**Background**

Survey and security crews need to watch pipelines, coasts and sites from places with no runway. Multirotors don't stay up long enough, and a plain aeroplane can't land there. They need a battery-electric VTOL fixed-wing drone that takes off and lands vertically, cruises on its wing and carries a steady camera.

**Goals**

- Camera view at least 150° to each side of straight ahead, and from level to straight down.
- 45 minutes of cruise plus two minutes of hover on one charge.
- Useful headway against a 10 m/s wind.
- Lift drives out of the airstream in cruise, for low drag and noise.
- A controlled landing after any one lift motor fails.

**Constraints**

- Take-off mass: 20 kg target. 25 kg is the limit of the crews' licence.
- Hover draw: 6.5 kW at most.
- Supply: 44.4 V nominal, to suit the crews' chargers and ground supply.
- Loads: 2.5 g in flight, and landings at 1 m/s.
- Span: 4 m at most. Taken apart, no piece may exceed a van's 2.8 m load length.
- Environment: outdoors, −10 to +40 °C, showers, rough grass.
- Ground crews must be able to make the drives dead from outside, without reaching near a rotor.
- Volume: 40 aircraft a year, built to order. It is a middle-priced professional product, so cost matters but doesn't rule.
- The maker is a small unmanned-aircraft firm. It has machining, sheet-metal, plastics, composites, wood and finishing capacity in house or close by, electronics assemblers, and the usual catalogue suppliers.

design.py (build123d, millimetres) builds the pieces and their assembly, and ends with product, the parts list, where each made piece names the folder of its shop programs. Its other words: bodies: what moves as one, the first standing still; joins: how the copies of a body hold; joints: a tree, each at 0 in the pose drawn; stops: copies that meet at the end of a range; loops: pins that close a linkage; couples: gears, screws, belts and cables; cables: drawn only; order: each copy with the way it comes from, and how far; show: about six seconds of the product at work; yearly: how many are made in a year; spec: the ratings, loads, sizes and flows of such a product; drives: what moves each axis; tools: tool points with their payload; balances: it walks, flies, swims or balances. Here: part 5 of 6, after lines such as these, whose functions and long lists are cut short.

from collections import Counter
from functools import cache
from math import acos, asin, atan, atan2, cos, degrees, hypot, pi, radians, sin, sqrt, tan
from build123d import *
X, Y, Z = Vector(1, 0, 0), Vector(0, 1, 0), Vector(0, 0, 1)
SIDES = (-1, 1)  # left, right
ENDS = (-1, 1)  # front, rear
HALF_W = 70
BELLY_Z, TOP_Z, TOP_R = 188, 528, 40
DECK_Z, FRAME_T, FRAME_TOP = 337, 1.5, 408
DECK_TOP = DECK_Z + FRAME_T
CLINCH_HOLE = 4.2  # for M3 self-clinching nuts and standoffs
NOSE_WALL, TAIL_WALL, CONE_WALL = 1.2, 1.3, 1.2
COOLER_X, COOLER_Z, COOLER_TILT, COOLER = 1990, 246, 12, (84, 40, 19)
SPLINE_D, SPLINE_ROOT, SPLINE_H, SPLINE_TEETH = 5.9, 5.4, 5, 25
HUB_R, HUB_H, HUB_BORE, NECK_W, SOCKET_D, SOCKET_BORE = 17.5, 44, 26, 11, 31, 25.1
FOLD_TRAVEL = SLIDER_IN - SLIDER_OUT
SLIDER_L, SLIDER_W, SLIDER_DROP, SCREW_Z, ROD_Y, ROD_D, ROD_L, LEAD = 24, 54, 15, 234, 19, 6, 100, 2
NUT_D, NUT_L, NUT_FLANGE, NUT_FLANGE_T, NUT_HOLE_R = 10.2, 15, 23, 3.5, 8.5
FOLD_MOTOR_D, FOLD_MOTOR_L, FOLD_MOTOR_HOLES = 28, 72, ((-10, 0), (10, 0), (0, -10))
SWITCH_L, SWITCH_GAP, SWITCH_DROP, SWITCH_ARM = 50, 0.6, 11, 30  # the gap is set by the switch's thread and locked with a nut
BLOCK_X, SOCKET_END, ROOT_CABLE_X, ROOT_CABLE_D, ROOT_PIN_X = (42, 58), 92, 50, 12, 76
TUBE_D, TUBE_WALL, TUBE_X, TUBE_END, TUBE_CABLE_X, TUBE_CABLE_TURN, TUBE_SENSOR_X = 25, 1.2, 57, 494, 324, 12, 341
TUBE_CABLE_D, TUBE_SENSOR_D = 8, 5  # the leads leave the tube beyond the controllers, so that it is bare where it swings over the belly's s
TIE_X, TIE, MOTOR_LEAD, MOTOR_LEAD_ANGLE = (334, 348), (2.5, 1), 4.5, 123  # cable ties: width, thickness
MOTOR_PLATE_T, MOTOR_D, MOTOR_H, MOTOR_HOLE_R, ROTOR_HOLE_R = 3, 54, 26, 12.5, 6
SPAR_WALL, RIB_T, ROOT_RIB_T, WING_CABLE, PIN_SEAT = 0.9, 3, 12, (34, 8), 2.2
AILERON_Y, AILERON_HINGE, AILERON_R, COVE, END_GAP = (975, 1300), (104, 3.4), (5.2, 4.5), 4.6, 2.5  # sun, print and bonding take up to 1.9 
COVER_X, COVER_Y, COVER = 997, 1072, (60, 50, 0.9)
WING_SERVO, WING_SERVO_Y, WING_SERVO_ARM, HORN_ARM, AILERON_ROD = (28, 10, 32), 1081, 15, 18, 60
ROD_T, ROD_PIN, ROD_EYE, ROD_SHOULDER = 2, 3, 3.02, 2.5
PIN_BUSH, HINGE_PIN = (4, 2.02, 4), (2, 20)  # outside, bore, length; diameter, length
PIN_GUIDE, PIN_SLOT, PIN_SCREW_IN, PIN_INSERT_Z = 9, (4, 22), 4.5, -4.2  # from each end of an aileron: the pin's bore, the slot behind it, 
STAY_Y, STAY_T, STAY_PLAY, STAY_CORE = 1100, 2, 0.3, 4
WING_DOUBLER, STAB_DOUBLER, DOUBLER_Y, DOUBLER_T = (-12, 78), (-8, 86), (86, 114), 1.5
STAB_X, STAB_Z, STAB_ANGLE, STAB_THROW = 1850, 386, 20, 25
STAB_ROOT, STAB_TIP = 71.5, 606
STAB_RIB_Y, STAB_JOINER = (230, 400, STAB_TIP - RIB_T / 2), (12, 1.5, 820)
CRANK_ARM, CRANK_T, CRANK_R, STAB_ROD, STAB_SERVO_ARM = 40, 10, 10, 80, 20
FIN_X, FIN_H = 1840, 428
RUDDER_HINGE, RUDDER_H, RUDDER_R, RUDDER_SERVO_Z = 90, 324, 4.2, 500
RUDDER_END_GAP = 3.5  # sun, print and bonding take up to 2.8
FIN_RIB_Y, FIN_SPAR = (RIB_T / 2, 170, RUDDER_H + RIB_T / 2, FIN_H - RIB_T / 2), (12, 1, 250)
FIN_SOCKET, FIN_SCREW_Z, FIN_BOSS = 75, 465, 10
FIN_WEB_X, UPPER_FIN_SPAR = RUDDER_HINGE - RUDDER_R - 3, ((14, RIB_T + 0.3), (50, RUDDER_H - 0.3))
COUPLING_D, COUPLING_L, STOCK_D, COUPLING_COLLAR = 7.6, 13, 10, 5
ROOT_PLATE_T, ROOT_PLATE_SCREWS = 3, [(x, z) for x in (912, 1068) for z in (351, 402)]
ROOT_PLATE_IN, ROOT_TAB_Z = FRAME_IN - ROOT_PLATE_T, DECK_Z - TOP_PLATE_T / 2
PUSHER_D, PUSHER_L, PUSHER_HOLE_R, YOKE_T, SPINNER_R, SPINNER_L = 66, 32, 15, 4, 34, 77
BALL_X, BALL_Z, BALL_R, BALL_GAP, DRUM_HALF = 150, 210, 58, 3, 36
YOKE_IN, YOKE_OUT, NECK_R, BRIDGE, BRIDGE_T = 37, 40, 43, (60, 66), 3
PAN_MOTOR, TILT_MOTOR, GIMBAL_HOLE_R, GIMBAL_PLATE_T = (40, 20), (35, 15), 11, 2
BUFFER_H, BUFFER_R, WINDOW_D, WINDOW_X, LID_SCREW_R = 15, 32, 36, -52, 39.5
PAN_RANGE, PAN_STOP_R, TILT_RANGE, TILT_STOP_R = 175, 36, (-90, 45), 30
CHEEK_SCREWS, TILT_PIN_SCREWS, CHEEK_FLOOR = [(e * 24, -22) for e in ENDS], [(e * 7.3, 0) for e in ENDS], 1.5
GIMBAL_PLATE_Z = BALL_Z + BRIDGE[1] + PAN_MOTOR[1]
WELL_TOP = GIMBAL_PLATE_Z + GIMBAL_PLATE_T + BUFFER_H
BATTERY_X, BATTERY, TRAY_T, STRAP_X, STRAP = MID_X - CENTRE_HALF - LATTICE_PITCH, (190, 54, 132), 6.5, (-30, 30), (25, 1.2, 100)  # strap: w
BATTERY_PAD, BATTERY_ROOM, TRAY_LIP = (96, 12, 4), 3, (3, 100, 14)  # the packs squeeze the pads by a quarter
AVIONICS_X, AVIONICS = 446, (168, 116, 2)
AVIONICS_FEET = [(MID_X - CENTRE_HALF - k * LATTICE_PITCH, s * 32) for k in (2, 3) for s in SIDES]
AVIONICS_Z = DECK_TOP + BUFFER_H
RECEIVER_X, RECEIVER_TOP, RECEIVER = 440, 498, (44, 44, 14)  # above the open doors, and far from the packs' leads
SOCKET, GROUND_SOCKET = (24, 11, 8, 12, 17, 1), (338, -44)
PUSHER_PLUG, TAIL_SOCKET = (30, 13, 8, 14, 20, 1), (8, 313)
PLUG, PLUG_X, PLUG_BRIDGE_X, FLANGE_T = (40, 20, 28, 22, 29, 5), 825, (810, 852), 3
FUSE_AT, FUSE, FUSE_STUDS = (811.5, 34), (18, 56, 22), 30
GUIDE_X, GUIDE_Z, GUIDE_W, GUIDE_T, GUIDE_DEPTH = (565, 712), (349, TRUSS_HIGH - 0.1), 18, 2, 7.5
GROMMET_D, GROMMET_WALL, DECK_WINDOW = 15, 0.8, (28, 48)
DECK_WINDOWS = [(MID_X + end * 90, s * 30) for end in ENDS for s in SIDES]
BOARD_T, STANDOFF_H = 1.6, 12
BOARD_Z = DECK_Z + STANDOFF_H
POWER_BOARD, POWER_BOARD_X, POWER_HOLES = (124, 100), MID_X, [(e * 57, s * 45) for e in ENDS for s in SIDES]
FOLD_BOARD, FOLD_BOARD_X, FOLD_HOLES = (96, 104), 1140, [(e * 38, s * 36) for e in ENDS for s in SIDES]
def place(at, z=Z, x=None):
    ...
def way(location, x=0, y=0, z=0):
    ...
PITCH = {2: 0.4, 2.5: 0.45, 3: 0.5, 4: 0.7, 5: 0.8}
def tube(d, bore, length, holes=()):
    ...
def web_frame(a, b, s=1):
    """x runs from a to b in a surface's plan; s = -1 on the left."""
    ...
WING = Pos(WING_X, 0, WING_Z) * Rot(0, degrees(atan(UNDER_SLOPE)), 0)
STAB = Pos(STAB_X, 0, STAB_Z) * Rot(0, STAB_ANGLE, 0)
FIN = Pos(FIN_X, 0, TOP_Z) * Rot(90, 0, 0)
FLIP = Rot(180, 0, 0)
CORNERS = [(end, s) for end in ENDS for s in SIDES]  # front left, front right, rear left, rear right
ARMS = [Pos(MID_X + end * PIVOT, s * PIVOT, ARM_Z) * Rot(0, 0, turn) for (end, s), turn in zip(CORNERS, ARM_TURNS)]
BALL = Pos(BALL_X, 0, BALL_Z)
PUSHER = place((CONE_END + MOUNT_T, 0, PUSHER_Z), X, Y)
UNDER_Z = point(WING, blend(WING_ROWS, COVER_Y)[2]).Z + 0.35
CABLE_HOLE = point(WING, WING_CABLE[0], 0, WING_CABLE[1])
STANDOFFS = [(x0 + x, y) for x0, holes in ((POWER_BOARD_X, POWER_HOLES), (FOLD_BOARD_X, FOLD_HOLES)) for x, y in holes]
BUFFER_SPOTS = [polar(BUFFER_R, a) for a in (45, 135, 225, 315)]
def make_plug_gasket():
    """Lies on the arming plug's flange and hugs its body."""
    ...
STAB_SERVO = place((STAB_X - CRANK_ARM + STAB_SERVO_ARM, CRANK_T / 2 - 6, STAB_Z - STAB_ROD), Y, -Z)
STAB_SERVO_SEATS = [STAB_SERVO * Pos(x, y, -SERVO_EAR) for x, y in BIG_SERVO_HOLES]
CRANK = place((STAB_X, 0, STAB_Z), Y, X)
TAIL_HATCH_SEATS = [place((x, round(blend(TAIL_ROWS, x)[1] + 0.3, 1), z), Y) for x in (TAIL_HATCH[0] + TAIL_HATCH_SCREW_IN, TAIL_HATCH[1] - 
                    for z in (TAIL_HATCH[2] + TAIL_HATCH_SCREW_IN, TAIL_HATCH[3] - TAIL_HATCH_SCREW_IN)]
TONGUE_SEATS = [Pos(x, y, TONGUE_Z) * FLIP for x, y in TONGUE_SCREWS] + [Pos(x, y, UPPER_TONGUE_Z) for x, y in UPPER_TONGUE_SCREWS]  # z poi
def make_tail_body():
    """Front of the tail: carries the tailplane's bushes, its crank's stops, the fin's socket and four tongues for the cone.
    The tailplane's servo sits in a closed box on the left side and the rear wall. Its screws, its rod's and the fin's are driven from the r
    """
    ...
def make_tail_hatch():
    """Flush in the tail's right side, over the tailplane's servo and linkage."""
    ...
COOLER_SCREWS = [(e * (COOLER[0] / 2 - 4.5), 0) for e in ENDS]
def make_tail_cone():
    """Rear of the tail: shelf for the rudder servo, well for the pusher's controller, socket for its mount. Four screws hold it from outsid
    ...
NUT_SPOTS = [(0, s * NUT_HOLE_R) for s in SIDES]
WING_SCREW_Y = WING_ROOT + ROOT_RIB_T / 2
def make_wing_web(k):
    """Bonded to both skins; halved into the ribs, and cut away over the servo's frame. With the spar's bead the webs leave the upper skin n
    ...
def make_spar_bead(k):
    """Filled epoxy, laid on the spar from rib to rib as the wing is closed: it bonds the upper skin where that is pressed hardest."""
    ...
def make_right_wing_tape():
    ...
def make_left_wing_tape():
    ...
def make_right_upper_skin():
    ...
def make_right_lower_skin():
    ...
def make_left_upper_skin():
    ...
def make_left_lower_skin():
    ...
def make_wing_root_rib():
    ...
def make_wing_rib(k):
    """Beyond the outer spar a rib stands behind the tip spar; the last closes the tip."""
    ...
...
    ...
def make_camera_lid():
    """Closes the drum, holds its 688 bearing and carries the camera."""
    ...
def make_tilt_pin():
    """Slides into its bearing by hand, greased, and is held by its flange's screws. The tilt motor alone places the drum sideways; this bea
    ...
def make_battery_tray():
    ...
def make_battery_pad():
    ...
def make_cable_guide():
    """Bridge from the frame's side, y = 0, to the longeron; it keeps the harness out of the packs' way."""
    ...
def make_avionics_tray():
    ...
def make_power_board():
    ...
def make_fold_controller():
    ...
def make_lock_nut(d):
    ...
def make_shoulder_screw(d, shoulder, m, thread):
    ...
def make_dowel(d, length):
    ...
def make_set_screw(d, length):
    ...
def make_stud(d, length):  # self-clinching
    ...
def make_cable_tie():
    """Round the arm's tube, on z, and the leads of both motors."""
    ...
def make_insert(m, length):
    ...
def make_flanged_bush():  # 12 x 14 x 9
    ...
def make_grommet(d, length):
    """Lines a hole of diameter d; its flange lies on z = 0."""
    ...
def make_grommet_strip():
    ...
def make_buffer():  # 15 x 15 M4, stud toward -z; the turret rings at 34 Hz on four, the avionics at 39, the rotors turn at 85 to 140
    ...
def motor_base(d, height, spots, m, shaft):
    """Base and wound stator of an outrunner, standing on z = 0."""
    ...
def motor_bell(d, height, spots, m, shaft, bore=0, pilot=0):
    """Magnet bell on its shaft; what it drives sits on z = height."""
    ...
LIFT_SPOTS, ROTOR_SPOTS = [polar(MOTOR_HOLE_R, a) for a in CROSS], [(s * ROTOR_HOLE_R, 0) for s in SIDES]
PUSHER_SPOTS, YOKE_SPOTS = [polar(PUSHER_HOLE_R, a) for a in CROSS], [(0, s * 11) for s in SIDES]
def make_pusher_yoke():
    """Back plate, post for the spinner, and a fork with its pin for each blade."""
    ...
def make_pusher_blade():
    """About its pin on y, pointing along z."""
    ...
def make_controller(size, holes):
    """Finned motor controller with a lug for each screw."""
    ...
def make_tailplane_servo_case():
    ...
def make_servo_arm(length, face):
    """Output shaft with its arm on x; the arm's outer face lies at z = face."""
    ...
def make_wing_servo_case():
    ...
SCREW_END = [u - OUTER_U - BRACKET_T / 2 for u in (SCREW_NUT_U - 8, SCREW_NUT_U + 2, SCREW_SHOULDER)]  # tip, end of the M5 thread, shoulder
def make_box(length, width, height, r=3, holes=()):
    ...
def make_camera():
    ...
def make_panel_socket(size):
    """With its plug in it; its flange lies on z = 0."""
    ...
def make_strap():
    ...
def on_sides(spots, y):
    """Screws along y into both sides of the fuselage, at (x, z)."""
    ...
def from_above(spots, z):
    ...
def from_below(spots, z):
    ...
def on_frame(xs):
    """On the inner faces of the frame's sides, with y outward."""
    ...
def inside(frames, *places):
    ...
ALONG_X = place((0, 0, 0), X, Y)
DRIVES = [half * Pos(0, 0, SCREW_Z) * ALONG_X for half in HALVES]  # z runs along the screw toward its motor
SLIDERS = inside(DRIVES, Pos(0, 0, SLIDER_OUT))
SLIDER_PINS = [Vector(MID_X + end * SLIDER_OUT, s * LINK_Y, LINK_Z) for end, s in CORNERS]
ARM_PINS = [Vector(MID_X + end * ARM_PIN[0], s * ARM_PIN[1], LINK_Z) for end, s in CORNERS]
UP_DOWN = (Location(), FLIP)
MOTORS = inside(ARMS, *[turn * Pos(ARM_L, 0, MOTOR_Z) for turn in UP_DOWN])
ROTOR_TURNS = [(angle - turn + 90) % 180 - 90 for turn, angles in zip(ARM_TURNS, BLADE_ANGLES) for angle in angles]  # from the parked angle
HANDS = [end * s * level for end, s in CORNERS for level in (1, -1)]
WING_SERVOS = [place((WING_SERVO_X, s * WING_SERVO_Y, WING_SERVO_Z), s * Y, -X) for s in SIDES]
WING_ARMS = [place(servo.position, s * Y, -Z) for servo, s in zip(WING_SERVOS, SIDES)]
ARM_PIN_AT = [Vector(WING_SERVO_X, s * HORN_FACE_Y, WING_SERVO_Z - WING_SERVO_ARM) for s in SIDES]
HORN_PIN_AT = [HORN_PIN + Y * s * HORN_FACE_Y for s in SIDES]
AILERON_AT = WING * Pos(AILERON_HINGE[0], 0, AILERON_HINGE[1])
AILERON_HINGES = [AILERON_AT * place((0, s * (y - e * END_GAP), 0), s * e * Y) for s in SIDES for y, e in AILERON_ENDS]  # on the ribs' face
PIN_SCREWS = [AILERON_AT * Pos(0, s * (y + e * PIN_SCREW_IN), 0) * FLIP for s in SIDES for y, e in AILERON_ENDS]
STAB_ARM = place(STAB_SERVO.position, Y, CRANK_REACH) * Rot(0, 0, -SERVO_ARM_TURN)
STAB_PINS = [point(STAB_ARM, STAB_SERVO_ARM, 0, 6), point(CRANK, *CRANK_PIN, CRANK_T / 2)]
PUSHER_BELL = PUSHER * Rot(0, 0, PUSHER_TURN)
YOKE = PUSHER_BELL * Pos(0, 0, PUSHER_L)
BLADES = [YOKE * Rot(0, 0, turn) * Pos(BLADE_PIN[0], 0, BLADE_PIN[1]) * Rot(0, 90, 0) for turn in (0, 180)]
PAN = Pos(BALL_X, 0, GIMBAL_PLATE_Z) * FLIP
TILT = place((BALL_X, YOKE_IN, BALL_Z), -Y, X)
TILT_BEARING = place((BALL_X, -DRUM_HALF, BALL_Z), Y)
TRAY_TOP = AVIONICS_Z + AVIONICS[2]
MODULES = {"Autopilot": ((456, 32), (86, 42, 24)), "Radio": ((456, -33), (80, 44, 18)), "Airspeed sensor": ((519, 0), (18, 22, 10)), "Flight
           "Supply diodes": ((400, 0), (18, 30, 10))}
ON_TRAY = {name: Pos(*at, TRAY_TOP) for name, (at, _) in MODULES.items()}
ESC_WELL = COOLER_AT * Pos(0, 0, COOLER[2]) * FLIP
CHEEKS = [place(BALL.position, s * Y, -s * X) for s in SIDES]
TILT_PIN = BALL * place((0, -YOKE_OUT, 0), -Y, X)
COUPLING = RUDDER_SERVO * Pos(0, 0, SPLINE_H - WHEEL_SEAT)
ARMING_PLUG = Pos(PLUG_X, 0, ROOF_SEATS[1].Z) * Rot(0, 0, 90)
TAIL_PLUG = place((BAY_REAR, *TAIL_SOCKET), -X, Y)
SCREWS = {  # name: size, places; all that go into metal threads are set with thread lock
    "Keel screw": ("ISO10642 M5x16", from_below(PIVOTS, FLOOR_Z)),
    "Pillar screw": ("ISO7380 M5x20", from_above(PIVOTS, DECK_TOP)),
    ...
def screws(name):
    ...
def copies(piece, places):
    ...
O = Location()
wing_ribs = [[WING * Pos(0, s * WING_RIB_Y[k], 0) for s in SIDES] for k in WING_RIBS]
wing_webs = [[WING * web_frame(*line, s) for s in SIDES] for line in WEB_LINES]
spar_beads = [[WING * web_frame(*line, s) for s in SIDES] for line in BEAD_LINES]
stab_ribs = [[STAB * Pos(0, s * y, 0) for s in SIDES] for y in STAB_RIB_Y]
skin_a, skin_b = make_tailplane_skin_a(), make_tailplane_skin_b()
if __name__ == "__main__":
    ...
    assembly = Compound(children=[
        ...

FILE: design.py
        *copies(make_wing_web(2), wing_webs[2]),  # Wing web C
        *copies(make_wing_web(3), wing_webs[3]),  # Wing web D
        *copies(make_wing_web(4), wing_webs[4]),  # Wing web E
        *copies(make_wing_web(5), wing_webs[5]),  # Wing web F
        *copies(make_wing_web(6), wing_webs[6]),  # Wing web G
        *copies(make_spar_bead(0), spar_beads[0]),  # Spar bead A
        *copies(make_spar_bead(1), spar_beads[1]),  # Spar bead B
        *copies(make_spar_bead(2), spar_beads[2]),  # Spar bead C
        *copies(make_spar_bead(3), spar_beads[3]),  # Spar bead D
        *copies(make_spar_bead(4), spar_beads[4]),  # Spar bead E
        WING * make_left_wing_tape(),  # Left wing tape-1
        WING * make_right_wing_tape(),  # Right wing tape-1
        WING * make_left_upper_skin(),  # Left upper skin-1
        WING * make_left_lower_skin(),  # Left lower skin-1
        WING * make_right_upper_skin(),  # Right upper skin-1
        WING * make_right_lower_skin(),  # Right lower skin-1
        *copies(make_wing_root_rib(), [WING * Pos(0, s * WING_SCREW_Y, 0) for s in SIDES]),  # Wing root rib
        *copies(make_wing_rib(0), wing_ribs[0]),  # Wing rib A
        *copies(make_wing_rib(1), wing_ribs[1]),  # Wing rib B
        *copies(make_wing_rib(2), wing_ribs[2]),  # Wing rib C
        *copies(make_wing_rib(3), wing_ribs[3]),  # Wing rib D
        *copies(make_wing_rib(4), wing_ribs[4]),  # Wing rib E
        *copies(make_wing_rib(5), wing_ribs[5]),  # Wing rib F
        *copies(make_wing_rib(6), wing_ribs[6]),  # Wing tip rib
        *copies(make_aileron_web(), [WING * Pos(AILERON_WEB_X, s * sum(AILERON_Y) / 2, 0) * Rot(0, 0, 90 - 90 * s) for s in SIDES]),  # Aileron web
        *copies(make_wing_doubler(), [WING * Pos(0, s * sum(DOUBLER_Y) / 2, 0) for s in SIDES]),  # Wing doubler
        *screws("Wing screw"),  # Wing screw
        AILERON_AT * make_left_aileron(),  # Left aileron-1
        AILERON_AT * make_right_aileron(),  # Right aileron-1
        *copies(make_aileron_horn(), [AILERON_AT * Pos(0, s * HORN_Y, 0) for s in SIDES]),  # Aileron horn
        *copies(make_insert(2, 4), [place(p, s * Y) for s, p in zip(SIDES, HORN_PIN_AT)]),  # Horn insert
        *copies(make_dowel(*HINGE_PIN), inside(AILERON_HINGES, Pos(0, 0, -PIN_BUSH[2])) + [FIN * place((RUDDER_HINGE, RUDDER_H + RIB_T, 0), -Y)]),  # Surface pin

        *copies(tube(*PIN_BUSH), inside(AILERON_HINGES, FLIP) + [FIN * place((RUDDER_HINGE, RUDDER_H - RUDDER_END_GAP, 0), -Y)]),  # Surface bush
        *copies(make_insert(2, 3), inside(PIN_SCREWS, Pos(0, 0, -PIN_INSERT_Z))),  # Pin insert
        *copies(make_set_screw(2, 3), inside(PIN_SCREWS, Pos(0, 0, HINGE_PIN[0] / 2 + 3))),  # Pin screw
        *copies(make_aileron_stay(), [AILERON_AT * Pos(0, s * STAY_Y, 0) for s in SIDES]),  # Aileron stay
        Pos(COVER_X, -COVER_Y, UNDER_Z) * make_left_servo_cover(),  # Left servo cover-1
        Pos(COVER_X, COVER_Y, UNDER_Z) * make_right_servo_cover(),  # Right servo cover-1
        *copies(make_servo_frame(), [Pos(COVER_X, s * COVER_Y, UNDER_Z + COVER[2]) for s in SIDES]),  # Servo frame
        *screws("Cover screw"),  # Cover screw
        *copies(make_wing_servo_case(), WING_SERVOS),  # Aileron servo
        *copies(make_servo_arm(WING_SERVO_ARM, 4), WING_ARMS),  # Aileron servo arm
        *copies(make_aileron_rod(), [place(a + Y * s * 0.25, s * Y, b - a) for a, b, s in zip(ARM_PIN_AT, HORN_PIN_AT, SIDES)]),  # Aileron rod
        *copies(make_shoulder_screw(ROD_PIN, ROD_SHOULDER, 2, 3), [place(p, s * Y) for s, *pins in zip(SIDES, ARM_PIN_AT, HORN_PIN_AT) for p in pins] + [place(p, Y) for p in STAB_PINS]),  # Rod screw

        O * make_tail_body(),  # Tail body-1
        O * make_tail_cone(),  # Tail cone-1
        *screws("Cone screw"),  # Cone screw
        O * make_tail_hatch(),  # Tail hatch-1
        *screws("Tail hatch screw"),  # Tail hatch screw
        *copies(make_insert(3, 4), TONGUE_SEATS + STAB_SERVO_SEATS + inside(TAIL_HATCH_SEATS, Pos(0, 0, -TAIL_WALL - 0.5))),  # Tail insert
        *copies(make_flanged_bush(), on_sides([(STAB_X, STAB_Z)], HALF_W)),  # Tailplane bush
        STAB * place((0, STAB_JOINER[2] / 2, 0), -Y, X) * make_tailplane_joiner(),  # Tailplane joiner-1
        CRANK * make_tailplane_crank(),  # Tailplane crank-1
        *screws("Crank screw"),  # Crank screw
        STAB_SERVO * make_tailplane_servo_case(),  # Tailplane servo-1
        *screws("Tail servo screw"),  # Tail servo screw
        STAB_ARM * make_servo_arm(STAB_SERVO_ARM, 6),  # Tailplane servo arm-1
        place(STAB_PINS[0] + Y * 0.25, Y, STAB_PINS[1] - STAB_PINS[0]) * make_tailplane_rod(),  # Tailplane rod-1
        *copies(skin_a, [STAB * FLIP, STAB]),  # Tailplane skin A
        *copies(skin_b, [STAB * FLIP, STAB]),  # Tailplane skin B
        *copies(make_tailplane_root_rib(), [STAB * Pos(0, s * (STAB_ROOT + RIB_T / 2), 0) for s in SIDES]),  # Tailplane root rib
        *copies(make_tailplane_hub(), [STAB * Pos(0, s * STAB_BOLT_Y, 0) for s in SIDES]),  # Tailplane hub
        *copies(make_tailplane_rib(0), stab_ribs[0]),  # Tailplane rib A
        *copies(make_tailplane_rib(1), stab_ribs[1]),  # Tailplane rib B
        *copies(make_tailplane_rib(2), stab_ribs[2]),  # Tailplane tip rib
        *copies(make_tailplane_tape(), [STAB * FLIP, STAB]),  # Tailplane tape
        *copies(make_tailplane_doubler(), [STAB * Pos(0, s * sum(DOUBLER_Y) / 2, 0) for s in SIDES]),  # Tailplane doubler
        *screws("Tailplane bolt"),  # Tailplane bolt
        FIN * make_left_fin_skin(),  # Left fin skin-1
        FIN * make_right_fin_skin(),  # Right fin skin-1
        FIN * Pos(0, FIN_RIB_Y[0], 0) * make_fin_rib(0),  # Fin root rib-1
        FIN * Pos(0, FIN_RIB_Y[1], 0) * make_fin_rib(1),  # Fin rib A-1
        FIN * Pos(0, FIN_RIB_Y[2], 0) * make_fin_rib(2),  # Fin rib B-1
        FIN * Pos(0, FIN_RIB_Y[3], 0) * make_fin_rib(3),  # Fin tip rib-1
        Pos(FIN_X, 0, TOP_Z - FIN_SOCKET) * make_fin_spar(),  # Fin spar-1
        FIN * web_frame(*UPPER_FIN_SPAR) * make_upper_fin_spar(),  # Upper fin spar-1
        FIN * web_frame(*FIN_WEB) * make_fin_web(),  # Fin web-1
        FIN * make_fin_tape(),  # Fin tape-1
        *screws("Fin screw"),  # Fin screw
        FIN * Pos(RUDDER_HINGE, 0, 0) * make_rudder(),  # Rudder-1
        COUPLING * make_rudder_coupling(),  # Rudder coupling-1
        COUPLING * place((0, SPLINE_D / 2 + 3, COUPLING_COLLAR / 2), Y) * make_set_screw(2.5, 3),  # Coupling screw-1

        PUSHER * make_pusher_mount(),  # Pusher mount-1
        *screws("Mount screw"),  # Mount screw
        PUSHER * motor_base(PUSHER_D, PUSHER_L, PUSHER_SPOTS, 4, 10),  # Pusher motor stator-1
        PUSHER_BELL * motor_bell(PUSHER_D, PUSHER_L, YOKE_SPOTS, 3, 10, pilot=8),  # Pusher motor bell-1
        *screws("Pusher screw"),  # Pusher screw
        YOKE * make_pusher_yoke(),  # Propeller yoke-1
        *copies(make_pusher_blade(), BLADES),  # Propeller blade
        *screws("Yoke screw"),  # Yoke screw
        YOKE * Pos(0, 0, YOKE_T) * make_spinner(),  # Spinner-1
        *screws("Spinner screw"),  # Spinner screw
        ESC_WELL * make_controller(COOLER, COOLER_SCREWS),  # Pusher controller-1

        *copies(make_insert(4, 6), from_below([(BALL_X + x, y) for x, y in BUFFER_SPOTS], WELL_TOP)),  # Buffer insert
        *copies(make_buffer(), from_below([(BALL_X + x, y) for x, y in BUFFER_SPOTS], WELL_TOP) + from_below(AVIONICS_FEET, AVIONICS_Z)),  # Rubber buffer
        *screws("Buffer screw"),  # Buffer screw
        Pos(BALL_X, 0, GIMBAL_PLATE_Z) * make_gimbal_plate(),  # Gimbal plate-1
        Pos(BALL_X + PAN_STOP_R, 0, GIMBAL_PLATE_Z + GIMBAL_PLATE_T) * FLIP * make_stud(3, 16),  # Pan stop stud-1
        PAN * motor_base(*PAN_MOTOR, GIMBAL_SPOTS, 2.5, 10),  # Pan motor stator-1
        PAN * motor_bell(*PAN_MOTOR, GIMBAL_SPOTS, 2.5, 10, bore=7),  # Pan motor bell-1
        *screws("Pan motor screw"),  # Pan motor screw
        BALL * make_camera_yoke(),  # Camera yoke-1
        *copies(make_yoke_cheek(), CHEEKS),  # Yoke cheek
        *copies(make_insert(2, 3), inside(CHEEKS, *from_above(CHEEK_SCREWS, YOKE_OUT)) + inside([TILT_PIN], *from_above(TILT_PIN_SCREWS, 0))),  # Turret insert
        *screws("Turret screw"),  # Turret screw
        *screws("Tilt stop screw"),  # Tilt stop screw
        TILT * motor_base(*TILT_MOTOR, GIMBAL_SPOTS, 2.5, 10),  # Tilt motor stator-1
        TILT * motor_bell(*TILT_MOTOR, GIMBAL_SPOTS, 2.5, 10, bore=7),  # Tilt motor bell-1
        *screws("Gimbal screw"),  # Gimbal screw
        BALL * make_camera_shell(),  # Camera shell-1
        BALL * make_camera_lid(),  # Camera lid-1
        *screws("Lid screw"),  # Lid screw
        BALL * make_camera(),  # Camera-1
        *screws("Camera screw"),  # Camera screw
        BALL * place((WINDOW_X + 2, 0, 0), -X) * tube(WINDOW_D, 0, 2),  # Camera window-1
        TILT_BEARING * tube(16, 11, 5),  # Tilt bearing outer ring-1
        TILT_BEARING * tube(10.6, 8, 5),  # Tilt bearing inner ring-1
        TILT_PIN * make_tilt_pin(),  # Tilt pin-1

        Pos(BATTERY_X, 0, DECK_TOP) * make_battery_tray(),  # Battery tray-1
        *screws("Tray screw"),  # Tray screw
        *copies(make_battery_pad(), [place((BATTERY_X + end * (BATTERY[0] / 2 + BATTERY_ROOM), 0, DECK_TOP + TRAY_T + TRAY_LIP[2] / 2), -end * X, Y) for end in ENDS]),  # Battery pad
        *copies(make_box(*BATTERY), [Pos(BATTERY_X, s * BATTERY[1] / 2, DECK_TOP + TRAY_T) for s in SIDES]),  # Battery
        *copies(make_strap(), [Pos(BATTERY_X + x, 0, DECK_TOP) for x in STRAP_X]),  # Battery strap
        Pos(AVIONICS_X, 0, AVIONICS_Z) * make_avionics_tray(),  # Avionics tray-1
        *copies(make_lock_nut(4), from_above(AVIONICS_FEET, TRAY_TOP)),  # Tray nut
        ON_TRAY["Autopilot"] * make_box(*MODULES["Autopilot"][1]),  # Autopilot-1
        ON_TRAY["Radio"] * make_box(*MODULES["Radio"][1]),  # Radio-1
        Pos(RECEIVER_X, 0, RECEIVER_TOP - RECEIVER[2]) * make_box(*RECEIVER),  # Satellite receiver-1
        ON_TRAY["Airspeed sensor"] * make_box(*MODULES["Airspeed sensor"][1]),  # Airspeed sensor-1
        ON_TRAY["Flight regulator"] * make_box(*MODULES["Flight regulator"][1]),  # Flight regulator-1
        ON_TRAY["Fold regulator"] * make_box(*MODULES["Fold regulator"][1]),  # Fold regulator-1
        ON_TRAY["Supply diodes"] * make_box(*MODULES["Supply diodes"][1]),  # Supply diodes-1
        ARMING_PLUG * make_panel_socket(PLUG),  # Arming plug-1
        ARMING_PLUG * Pos(0, 0, FLANGE_T) * make_plug_gasket(),  # Plug gasket-1
        Pos(*GROUND_SOCKET, DECK_TOP) * make_panel_socket(SOCKET),  # Panel socket-1
        TAIL_PLUG * make_panel_socket(PUSHER_PLUG),  # Pusher socket-1
        *screws("Socket screw"),  # Socket screw
        *screws("Plug screw"),  # Plug screw
        Pos(*FUSE_AT, DECK_TOP) * make_box(*FUSE),  # Main fuse-1
        *copies(make_cable_guide(), on_frame(GUIDE_X)),  # Cable guide
        *copies(make_grommet(ROOT_CABLE_D, 5), inside(ARMS, Pos(ROOT_CABLE_X, 0, SOCKET_D / 2))),  # Arm grommet
        *copies(make_grommet(TUBE_CABLE_D, 3), inside(ARMS, *[turn * Pos(TUBE_CABLE_X, 0, 0) * Rot(-TUBE_CABLE_TURN, 0, 0) * Pos(0, 0, TUBE_D / 2) for turn in UP_DOWN])),  # Lead grommet
        *copies(make_grommet(TUBE_SENSOR_D, 3), inside(ARMS, *[turn * Pos(TUBE_SENSOR_X, 0, TUBE_D / 2) for turn in UP_DOWN])),  # Sensor grommet
        *copies(make_cable_tie(), inside(ARMS, *[Pos(x, 0, 0) * ALONG_X for x in TIE_X])),  # Cable tie
        *copies(make_grommet(GROMMET_D, ROOT_PLATE_T), [place(CABLE_HOLE + Y * s * ROOT_PLATE_IN, -s * Y) for s in SIDES]),  # Wing grommet
        Pos(BALL_X, 0, GIMBAL_PLATE_Z + GIMBAL_PLATE_T) * make_grommet(GROMMET_D, GIMBAL_PLATE_T),  # Gimbal grommet-1
        *copies(make_grommet_strip(), from_above(DECK_WINDOWS, DECK_TOP)),  # Deck grommet
        *copies(tube(CLINCH_HOLE, 3, STANDOFF_H), from_above(STANDOFFS, DECK_Z)),  # Standoff
        Pos(POWER_BOARD_X, 0, BOARD_Z) * make_power_board(),  # Power board-1
        Pos(FOLD_BOARD_X, 0, BOARD_Z) * make_fold_controller(),  # Fold controller-1
        *screws("Board screw"),  # Board screw
    ])


# ---- Product

GREY, BLACK = "#b4b1a4 paint", "black anodised"
AL60, AL70, AL52, PLY = "aluminium 6061-T6", "aluminium 7075-T6", "aluminium 5052-H32", "plywood"
MADE = {
    (AL52, "#2b2b2d paint"): ["Lattice frame"],
    (AL70, "#2b2b2d paint"): ["Landing bow"],
    (AL52, GREY): ["Belly", "Door", "Side panel", "Top cover"],
    ("PC", GREY): ["Left upper skin", "Left lower skin", "Right upper skin", "Right lower skin", "Tailplane skin A", "Tailplane skin B", "Left fin skin", "Right fin skin"],
    ("PA12", GREY): ["Nose", "Tail body", "Tail cone", "Tail hatch", "Avionics hatch", "Battery hatch", "Nose bulkhead", "Tail bulkhead", "Left aileron", "Right aileron", "Rudder", "Wing doubler", "Tailplane doubler"],
    ("PA12", "#e4e0d4 paint"): ["Camera yoke", "Yoke cheek"],
    ("PA12", "black plastic"): ["Camera shell", "Camera lid", "Spinner", "Foot", "Controller saddle", "Park head", "Door servo beam", "Cover sill", "Aileron stay", "Battery tray", "Servo frame",
                                "Left servo cover", "Right servo cover", "Aileron horn", "Cover lug", "Cable guide", "Plug bridge", "Door catch", "Spar sleeve", "Spar elbow"],
    (AL70, BLACK): ["Keel plate", "Top plate", "Left root plate", "Right root plate", "Tailplane hub", "Arm root", "Arm tube", "Motor plate", "Fold link", "Main joiner", "Rear joiner", "Main spar", "Rear spar", "Tailplane joiner", "Fin spar",
                    "Outer spar", "Wing tie", "Aileron rod", "Tailplane rod", "Pitot tube", "Pivot pillar"],
    (AL60, BLACK): ["Door lug", "Frame lug", "Stop bracket", "Motor bracket", "Fold slider", "Motor collar", "Tailplane crank", "Gimbal plate", "Longeron", "Keel beam"],
    (AL60, "aluminium"): ["Belly post", "Lower sleeve", "Middle sleeve", "Upper sleeve", "Rotor cap", "Pusher mount", "Tilt pin", "Pitot core", "Pitot plug"],
    ("stainless steel 303", "stainless steel"): ["Door pinion"],
    ("stainless steel 430", "black paint"): ["Door keeper"],
    ("stainless steel 304", "stainless steel"): ["Hinge tube"],
    ("brass C360", "brass"): ["Door wheel", "Rudder coupling"],
    (PLY, "plywood"): ["Former", "Aileron web", *[f"Wing rib {k}" for k in "ABCDEF"], "Tailplane rib A", "Tailplane rib B", "Fin root rib", "Fin rib A", "Fin rib B",
                       "Tip spar", *[f"Wing web {k}" for k in "ABCDEFG"], "Fin web", "Upper fin spar"],
    (PLY, GREY): ["Wing root rib", "Wing tip rib", "Tailplane root rib", "Tailplane tip rib", "Fin tip rib"],
    ("foam", "#d9c08a plastic"): ["Door pad"],
    ("foam", "black plastic"): ["Door seal", "Battery pad", "Plug gasket"],
    ("phenolic laminate", "black plastic"): ["Avionics tray"],
    ("FR4", "green"): ["Power board", "Fold controller"],
}


def thread(d, a, b, male=False, pitch=None):
    return {"male": male, "d": d, "pitch": pitch or PITCH[d], "from": list(a), "to": list(b)}


def tappings(spots, d, z0, z1):
    return [thread(d, (x, y, z0), (x, y, z1)) for x, y in spots]


def unit(name, material, finish, grams, threads=(), **more):
    return {"bought": name, "material": material, "finish": finish, "grams": grams, **({"threads": list(threads)} if threads else {}), **more}


def outrunner(piece, name, height, base, top, grams):
    return {f"{piece} stator": unit(name, "aluminium", BLACK, 0.55 * grams, tappings(*base, 0, 6)), f"{piece} bell": unit(name, "aluminium and steel", BLACK, 0.45 * grams, tappings(*top, height, height - 5.2))}


SERVO = "digital servo 15 mm, metal gears, magnetic encoder, 7.4 V, 2 N m"
BIG_SERVO = "digital brushless servo 20 mm, steel gears, two ball bearings, magnetic encoder, 7.4 V, 4 N m, programmable torque limit"
THIN_SERVO = "digital wing servo 10 mm, metal gears, magnetic encoder, 7.4 V, 1 N m"
FOLD_UNIT = "planetary gear motor 28 mm, 12 V 30 W, 20:1, encoder, with lead screw Tr8 x 2 and nut"
THRUST_UNIT = "thrust ball bearing F5-12M, 5 x 12 x 4"
REGULATOR = "DC converter 210 W, 60 V to 12 V, 7.4 V and 5 V"
TAPE = "glass fibre tape 20 wide, laid with epoxy"
PROPELLER = "folding propeller 17.7 x 10 with yoke"
BOUGHT = {
    **{name: {"bought": size, "finish": "blackened steel" if name in ("Rotor screw", "Cover screw", "Hinge screw", "Mount screw", "Bow screw", "Collar bolt", "Controller screw") else "stainless steel"} for name, (size, _) in SCREWS.items()},
    **{name: {"bought": size} for name, size in {
        "Horn insert": "INSERT M2x4", "Pin insert": "INSERT M2x3", "Tail insert": "INSERT M3x4", "Turret insert": "INSERT M2x3", "Hatch insert": "INSERT M3x4", "Bulkhead insert": "INSERT M4x6", "Buffer insert": "INSERT M4x6", "Lug rivet": "RIVET 3x2.8", "Clinch nut": "CLINCH M3", "Guide rod": "ISO2338 6x100",
        "Root pin": "ISO2338 4x30", "Surface pin": "ISO2338 2x20", "Pin screw": "ISO4026 M2x3", "Lock nut": "ISO10511 M3", "Tray nut": "ISO10511 M4", "Switch nut": "ISO4035 M5x0.5", "Standoff": "STANDOFF M3x12",
        "Thrust nut": "ISO7040 M5", "Coupling screw": "ISO4026 M2.5x3", "Pan stop stud": "STUD M3x16",
        "Pivot bearing outer ring": "BEARING 6001", "Pivot bearing inner ring": "BEARING 6001", "Tilt bearing outer ring": "BEARING 688", "Tilt bearing inner ring": "BEARING 688"}.items()},
    **outrunner("Lift motor", "brushless outrunner motor 5012, 240 KV, 44 V 1300 W, with magnetic encoder", MOTOR_H, (LIFT_SPOTS, 3), (ROTOR_SPOTS, 3), 190),
    **outrunner("Pusher motor", "brushless outrunner motor 6012, 180 KV, 44 V 1800 W, with magnetic encoder", PUSHER_L, (PUSHER_SPOTS, 4), (YOKE_SPOTS, 3), 320),
    **outrunner("Pan motor", "brushless gimbal motor 3508, 12 V, hollow shaft, with encoder and driver", PAN_MOTOR[1], (GIMBAL_SPOTS, 2.5), (GIMBAL_SPOTS, 2.5), 80),
    **outrunner("Tilt motor", "brushless gimbal motor 2804, 12 V, hollow shaft, with encoder and driver", TILT_MOTOR[1], (GIMBAL_SPOTS, 2.5), (GIMBAL_SPOTS, 2.5), 42),
    "Rotor CCW": unit("carbon propeller 18 x 6.1, counter-clockwise", "carbon fibre", "#1d2530 plastic", 34),
    "Rotor CW": unit("carbon propeller 18 x 6.1, clockwise", "carbon fibre", "#1d2530 plastic", 34),
    "Propeller yoke": unit(PROPELLER, "aluminium", "aluminium", 48, [thread(3, (0, 0, YOKE_T + YOKE_POST), (0, 0, YOKE_T + YOKE_POST - 10))]),
    "Propeller blade": unit(PROPELLER, "carbon fibre", "#1d2530 plastic", 19),
    "Lift controller": unit("brushless speed controller 12S 40 A, CAN, position hold", "aluminium", BLACK, 62),
    "Pusher controller": unit("brushless speed controller 12S 60 A, CAN, with brake", "aluminium", BLACK, 80),
    "Servo": unit(SERVO, "aluminium", BLACK, 38),
    "Servo spline": unit(SERVO, "steel", "steel", 1.2, [thread(3, (0, 0, SPLINE_H), (0, 0, 0.5))]),
    "Tailplane servo": unit(BIG_SERVO, "aluminium", BLACK, 74),
    "Tailplane servo arm": unit(BIG_SERVO, "aluminium", "red anodised", 4, [thread(2, (STAB_SERVO_ARM, 0, 6), (STAB_SERVO_ARM, 0, 3))]),
    "Aileron servo": unit(THIN_SERVO, "aluminium", BLACK, 24),
    "Aileron servo arm": unit(THIN_SERVO, "aluminium", BLACK, 2, [thread(2, (WING_SERVO_ARM, 0, 4), (WING_SERVO_ARM, 0, 1))]),
    "Fold motor": unit(FOLD_UNIT, "steel", "steel", 165, tappings(FOLD_MOTOR_HOLES, 3, 0, 7)),
    "Lead screw": unit(FOLD_UNIT, "stainless steel", "stainless steel", 36, [thread(5, (0, 0, SCREW_END[1]), (0, 0, SCREW_END[0]), True)]),
    "Lead nut": unit(FOLD_UNIT, "brass", "brass", 13, tappings(NUT_SPOTS, 3, 0, NUT_FLANGE_T)),
    "Screw bush": unit("sintered bronze bush 5 x 9 x 5", "sintered bronze", "bronze", 1.5),
    "Thrust bearing housing washer": unit(THRUST_UNIT, "bearing steel", "steel", 1),
    "Thrust bearing shaft washer": unit(THRUST_UNIT, "bearing steel", "steel", 1),
    "Surface bush": unit("sintered bronze bush 2 x 4 x 4", "sintered bronze", "bronze", 0.25),
    "Door magnet": unit("neodymium disc magnet 8 x 3, N45", "neodymium", "nickel", 1.1),
    "Slider bush": unit("sintered bronze bush 6 x 10 x 16", "sintered bronze", "bronze", 5.3),
    "Tailplane bush": unit("flanged plain bush 12 x 14 x 9, flange 20, plastic", "filled pa6 with solid lubricant", "dark grey plastic", 0.8),
    "Link screw": unit("shoulder screw 5 x 6, M4, 12.9, thread lock", "alloy steel 12.9", "blackened steel", 3.4, [thread(4, (0, 0, 0), (0, 0, -8), True)]),
    "Rod screw": unit("shoulder screw 3 x 2.5, M2, thread lock", "stainless steel", "blackened steel", 0.6, [thread(2, (0, 0, 0), (0, 0, -3), True)]),
    "End switch": unit("inductive proximity switch M5 x 0.5, flush, 1 mm on all metals, sealed, 10 to 30 V, NPN", "stainless steel", "stainless steel", 7, [thread(5, (0, 0, 0), (0, 0, SWITCH_L), True, 0.5)]),
    "Park sensor": unit("reflective optical sensor 12 mm, 5 V", "PC", "#401010 plastic", 2),
    "Rubber buffer": unit("waisted silicone damper 15 x 15 M4, 5 N/mm, stud 10 mm and tapped hole", "silicone on zinc steel plates", "black", 6,
                          [thread(4, (0, 0, 0), (0, 0, -10), True), thread(4, (0, 0, BUFFER_H), (0, 0, BUFFER_H - 5.5))]),
    "Arm grommet": unit("flanged cable grommet 12 x 5", "PA6", "black plastic", 0.2),
    "Lead grommet": unit("flanged cable grommet 8 x 3", "PA6", "black plastic", 0.1),
    "Sensor grommet": unit("flanged cable grommet 5 x 3", "PA6", "black plastic", 0.1),
    "Wing grommet": unit("flanged cable grommet 15 x 3", "PA6", "black plastic", 0.2),
    "Gimbal grommet": unit("flanged cable grommet 15 x 2", "PA6", "black plastic", 0.2),
    "Deck grommet": unit("grommet strip for 1.5 mm sheet, 145 long", "PA6", "black plastic", 0.7),
    "Cable tie": unit("cable tie 2.5 x 160, nylon, 80 N", "PA6", "black plastic", 0.3, flexible=True),
    "Cable clip": unit("P-clip for 3 mm cable", "PA6", "black plastic", 0.2),
    **{f"{name} tape": unit(TAPE, "glass fabric", "#d8dcc8 plastic", grams, flexible=True) for name, grams in (("Left wing", 10), ("Right wing", 10), ("Tailplane", 3), ("Fin", 2.5))},
    **{f"{name} roof seal": unit("closed-cell foam tape 5 x 3, self-adhesive", "foam", "black plastic", 0.5) for name in ("Front", "Middle", "Rear")},
    **{f"Spar bead {k}": unit("epoxy filled with glass bubbles, 0.6 g/cm3", "epoxy", "#d8dcc8 plastic", grams) for k, grams in zip("ABCDE", (2.7, 2.5, 1.6, 2.2, 4.5))},
    "Camera": unit("zoom camera block 10x with inertial sensor, 12 V 4 W", "aluminium", "black plastic", 120, [thread(3, (x, -CAMERA_HALF, z), (x, 5 - CAMERA_HALF, z)) for x, z in CAMERA_SCREWS]),
    "Camera window": unit("optical glass window 36 x 2", "glass", "clear", 5),
    "Rangefinder": unit("laser rangefinder module, 5 V", "PC", "black plastic", 35),
    "Command antenna": unit("whip antenna 900 MHz with 45 degree elbow, on SMA bulkhead socket", "TPU", "#55575a plastic", 14, [thread(6.35, (0, 0, 0), (0, 0, 9), True, 0.706)]),
    "Video antenna": unit("whip antenna 2.4 GHz on SMA bulkhead socket", "TPU", "#55575a plastic", 12, [thread(6.35, (0, 0, 0), (0, 0, 9), True, 0.706)]),
    "Antenna nut": unit("SMA nut 1/4-36", "brass", "brass", 0.5, [thread(6.35, (0, 0, 0), (0, 0, 2), pitch=0.706)]),
    "Battery": unit("lithium battery pack 6S 22.2 V 30 Ah, with protection board and thermistor", "lithium cells", "#22252a plastic", 2600),
    "Battery strap": unit("hook-and-loop strap 25 x 600", "fabric", "black plastic", 14, flexible=True),
    "Autopilot": unit("autopilot with gyros, accelerometers, barometer and compass, 5 V 3 W, two isolated supply inputs", "aluminium", "#d06a1c plastic", 75),
    "Radio": unit("command and video radio, 12 V 8 W", "aluminium", "aluminium", 85),
    "Satellite receiver": unit("satellite receiver with antenna and compass, 5 V", "ABS", "black plastic", 28),
    "Airspeed sensor": unit("differential pressure sensor, 5 V", "ABS", "black plastic", 6),
    "Flight regulator": unit(REGULATOR, "aluminium", "blue anodised", 55),
    "Fold regulator": unit(REGULATOR, "aluminium", "blue anodised", 55),
    "Supply diodes": unit("dual ideal diode module 60 V 10 A, two inputs and one output, blocks reverse current", "FR4", "black plastic", 8),
    "Main fuse": unit("bolt-down fuse 200 A 58 V in covered holder", "PA6", "black plastic", 40),
    "Arming plug": unit("anti-spark arming plug in panel socket, 250 A, 350 A for a minute", "PA6", "#c0281e plastic", 70),
    "Panel socket": unit("XT60 panel socket with plug, 60 A", "PA6", "#d98a2b plastic", 12),
    "Pusher socket": unit("XT90 2+2 panel socket with plug: two poles of 90 A for the supply, two signal pins for CAN", "PA6", "#d98a2b plastic", 20),
}


def c(name, *numbers):
    """Copies by number; a pair (a, b) stands for a to b."""
    return [f"{name}-{k}" for n in numbers for k in (range(n[0], n[1] + 1) if isinstance(n, tuple) else [n])]


def share(name, count, k, skip=0):
    """The k-th lot of count copies."""
    return c(name, (skip + count * k + 1, skip + count * (k + 1)))


def pairs(first, second, how):
    many = max(len(first), len(second))
    return [[first[k * len(first) // many], second[k * len(second) // many], how] for k in range(many)]


def put(names, source=None, travel=60, **more):
    return {"put": [names] if isinstance(names, str) else names, **({"from": list(source), "travel": travel} if source is not None else {}), **more}


def drive_in(name, *numbers, turn=None):
    """Steps that drive screws home along their own axes."""
    size, places = SCREWS[name]
    lots = {}
    for copy in c(name, *numbers) or c(name, (1, len(places))):
        lots.setdefault(tuple(round(v, 4) + 0 for v in way(places[int(copy.rpartition("-")[2]) - 1], z=1)), []).append(copy)
    return [put(lot, along, float(size.rpartition("x")[2]) + 2) for along, lot in lots.items()]


def group(name, *steps_):
    return {"group": name, "steps": [step for item in steps_ for step in (item if isinstance(item, list) else [item])]}


def hinge(name, on, moves, at, axis, travel=None, **more):
    return {"name": name, "type": "hinge", "on": on, "moves": moves, "at": list(at), "axis": list(axis), **({"range": list(travel)} if travel else {}), **more}


def drive(joint, by, rated, peak, speed):
    return {"joint": joint, "by": by, "rated": rated, "peak": peak, "speed": speed}


END_NAMES, SIDE_NAMES = ("front", "rear"), ("left", "right")
ARM_NAMES = [f"{e} {s}" for e in END_NAMES for s in SIDE_NAMES]
ROTOR_NAMES = [f"{arm} {level} rotor" for arm in ARM_NAMES for level in ("upper", "lower")]
ROTORS = [f"Rotor {'CCW' if hand > 0 else 'CW'}-{HANDS[:k + 1].count(hand)}" for k, hand in enumerate(HANDS)]
PARKED = {name: -turn for name, turn in zip(ROTOR_NAMES, ROTOR_TURNS)}
STOWED = {f"{e} fold": FOLD_TRAVEL for e in END_NAMES}

WING_RIB_NAMES = ["Wing root rib", *[f"Wing rib {k}" for k in "ABCDEF"], "Wing tip rib"]
STAB_RIB_NAMES = ["Tailplane root rib", "Tailplane hub", "Tailplane rib A", "Tailplane rib B", "Tailplane tip rib"]
FIN_RIB_NAMES = ["Fin root rib-1", "Fin rib A-1", "Fin rib B-1", "Fin tip rib-1"]
ROOT_PLATES = ["Left root plate-1", "Right root plate-1"]
UP, DOWN, AFT, AHEAD = Z, -Z, X, -X

# Swings, links, rods, servo arms, door wheels and lead screws have no range of their own: they go as far as the joint that drives them
bodies, joins, joints, loops, couples, drives, stops, aside = {"airframe": ["Lattice frame-1"]}, [], [], [], [], [], [], []

for k, (e, end, frame) in enumerate(zip(END_NAMES, ENDS, DRIVES)):
    n, out = k + 1, X * end
    bodies[f"{e} slider"] = [f"Fold slider-{n}", f"Lead nut-{n}", *share("Nut screw", 2, k), *share("Slider bush", 2, k), *share("Link screw", 2, k)]
    bodies[f"{e} screw"] = [f"Lead screw-{n}", f"Thrust nut-{n}", *share("Thrust bearing shaft washer", 2, k)]
    thrust = [[f"Thrust bearing {part} washer-{2 * k + j}" for part in ("housing", "shaft")] for j in (1, 2)]
    joints += [{"name": f"{e} fold", "type": "slide", "on": "airframe", "moves": f"{e} slider", "at": list(SLIDERS[k].position), "axis": list(out), "range": [0, FOLD_TRAVEL], "after": {r: PARKED[r] for r in ROTOR_NAMES[4 * k:4 * k + 4]}},
               hinge(f"{e} screw", "airframe", f"{e} screw", frame.position, out)]
    couples.append({"follows": f"{e} screw", "drive": f"{e} fold", "ratio": -360 / LEAD, "between": [f"Lead screw-{n}", f"Lead nut-{n}"], "unit": True})
    drives.append(drive(f"{e} fold", [f"Fold motor-{n}", f"Lead screw-{n}"], 330, 600, 15))  # the peak is what the bridge's current limit allows
    stops += [{"joint": f"{e} fold", "at": at, "between": [f"Fold slider-{n}", f"{wall} bracket-{n}"]} for at, wall in ((0, "Stop"), (FOLD_TRAVEL, "Motor"))]
    joins += (pairs([f"Fold slider-{n}"], share("Slider bush", 2, k), "press") + [[f"Stop bracket-{n}", f"Screw bush-{n}", "press"]]
              + pairs([f"Stop bracket-{n}"], share("Guide rod", 2, k), "glue"))  # the rods float in the motor bracket, so the keel can't load them
    aside += [group(f"{e} slider", put(f"Fold slider-{n}"), put(share("Slider bush", 2, k), out, 25)),
              group(f"{e} stop", put(f"Stop bracket-{n}"), put(f"Screw bush-{n}", -out, 12), put(f"End switch-{2 * k + 1}", -out, 12), put(f"Switch nut-{2 * k + 1}", -out, 45)),
              group(f"{e} fold drive", put(f"Motor bracket-{n}"), put([f"Fold motor-{n}", f"Lead screw-{n}", f"Lead nut-{n}"], UP, 40), drive_in("Fold motor screw", (3 * k + 1, 3 * k + 3)),
                    put(f"End switch-{2 * k + 2}", out, 12), put(f"Switch nut-{2 * k + 2}", out, 80), put(f"@{e} slider", -out, 55), drive_in("Nut screw", (2 * k + 1, 2 * k + 2)), put(share("Guide rod", 2, k), -out, 110),
                    put(thrust[0], -out, 30), put(f"@{e} stop", -out, 30), put(thrust[1], -out, 15), put(f"Thrust nut-{n}", -out, 10)),
              group(f"{e} door drive", put(f"Door servo beam-{n}"), *[[put([f"Servo-{j}", f"Servo spline-{j}"], out, 30), *drive_in("Servo screw", (2 * j - 1, 2 * j)),
                                                                       put(f"Door wheel-{j}", out, 10), *drive_in("Wheel screw", j)] for j in (n, n + 2)])]

for k, (name, (end, s), frame) in enumerate(zip(ARM_NAMES, CORNERS, ARMS)):
    n, e, along = k + 1, name.split()[0], way(frame, x=1)
    two = lambda piece: share(piece, 2, k)
    bodies[f"{name} arm"] = [f"Arm root-{n}", f"Arm tube-{n}", f"Root pin-{n}", f"Arm grommet-{n}", f"Controller saddle-{n}", f"Park head-{n}", f"Link screw-{n + 4}", *share("Controller screw", 4, k), *share("Collar bolt", 4, k),
                             *share("Lock nut", 4, k), *share("Motor screw", 8, k), *[copy for piece in ("Pivot bearing outer ring", "Lift controller", "Motor collar", "Motor plate", "Lift motor stator", "Park sensor", "Lead grommet", "Sensor grommet", "Cable tie") for copy in two(piece)]]
    bodies[f"{name} link"] = [f"Fold link-{n}"]
    joints += [hinge(f"{name} swing", "airframe", f"{name} arm", frame.position, Z), hinge(f"{name} link", f"{e} slider", f"{name} link", SLIDER_PINS[k], Z)]
    loops.append({"between": [f"{name} link", f"{name} arm"], "at": list(ARM_PINS[k]), "axis": list(Z)})
    joins += (pairs([f"Arm root-{n}"], two("Pivot bearing outer ring"), "press") + pairs([f"Arm tube-{n}"], two("Motor collar"), "clamp")
              + pairs([f"Arm tube-{n}"], [f"Arm root-{n}", f"Controller saddle-{n}", f"Park head-{n}", *two("Lead grommet"), *two("Sensor grommet")], "glue") + pairs([f"Park head-{n}"], two("Park sensor"), "glue")
              + [[f"Root pin-{n}", f"Arm root-{n}", "press"], [f"Arm grommet-{n}", f"Arm root-{n}", "glue"]] + pairs([f"Arm tube-{n}"], two("Cable tie"), "tie"))
    fitting = []
    for j, level in zip((2 * k, 2 * k + 1), (UP, DOWN)):
        rotor, m = ROTOR_NAMES[j], j + 1
        bodies[rotor] = [f"Lift motor bell-{m}", ROTORS[j], f"Rotor cap-{m}", *share("Rotor screw", 2, j)]
        joints.append(hinge(rotor, f"{name} arm", rotor, MOTORS[j].position, Z))
        drives.append(drive(rotor, [f"Lift motor stator-{m}", f"Lift motor bell-{m}"], 0.9, 1.6, 8500 * 6))
        aside.append(group(rotor, put([f"Lift motor stator-{m}", f"Lift motor bell-{m}"]), put(f"Motor plate-{m}", -level, 20), drive_in("Motor screw", (4 * j + 1, 4 * j + 4))))
        fitting += [put(f"Middle sleeve-{n}", level, 40)] if level is DOWN else []
        fitting += [put([f"Pivot bearing outer ring-{m}", f"Pivot bearing inner ring-{m}"], level, 10), put(f"Lift controller-{m}", level, 20), *drive_in("Controller screw", (2 * j + 1, 2 * j + 2)),
                    put(f"@{rotor}", level, 20), put(f"Park sensor-{m}", level, 15), put(f"Lead grommet-{m}", way(frame * Rot(-TUBE_CABLE_TURN, 0, 0), z=level.Z), 8), put(f"Sensor grommet-{m}", level, 8)]
    aside.append(group(f"{name} arm", put(f"Arm root-{n}"), put(f"Arm grommet-{n}", UP, 10), put(f"Arm tube-{n}", along, 45), put(f"Root pin-{n}", way(frame, y=1), 35), put(f"Controller saddle-{n}", along, 290), put(two("Motor collar"), along, 110),
                       put(f"Park head-{n}", along, 25), fitting, drive_in("Collar bolt", (4 * k + 1, 4 * k + 4)), put(share("Lock nut", 4, k), DOWN, 8), put(f"Fold link-{n}", DOWN, 20), put(f"Link screw-{n + 4}", DOWN, 20),
                       put(two("Cable tie"), in_place="tied")))

hanging = []
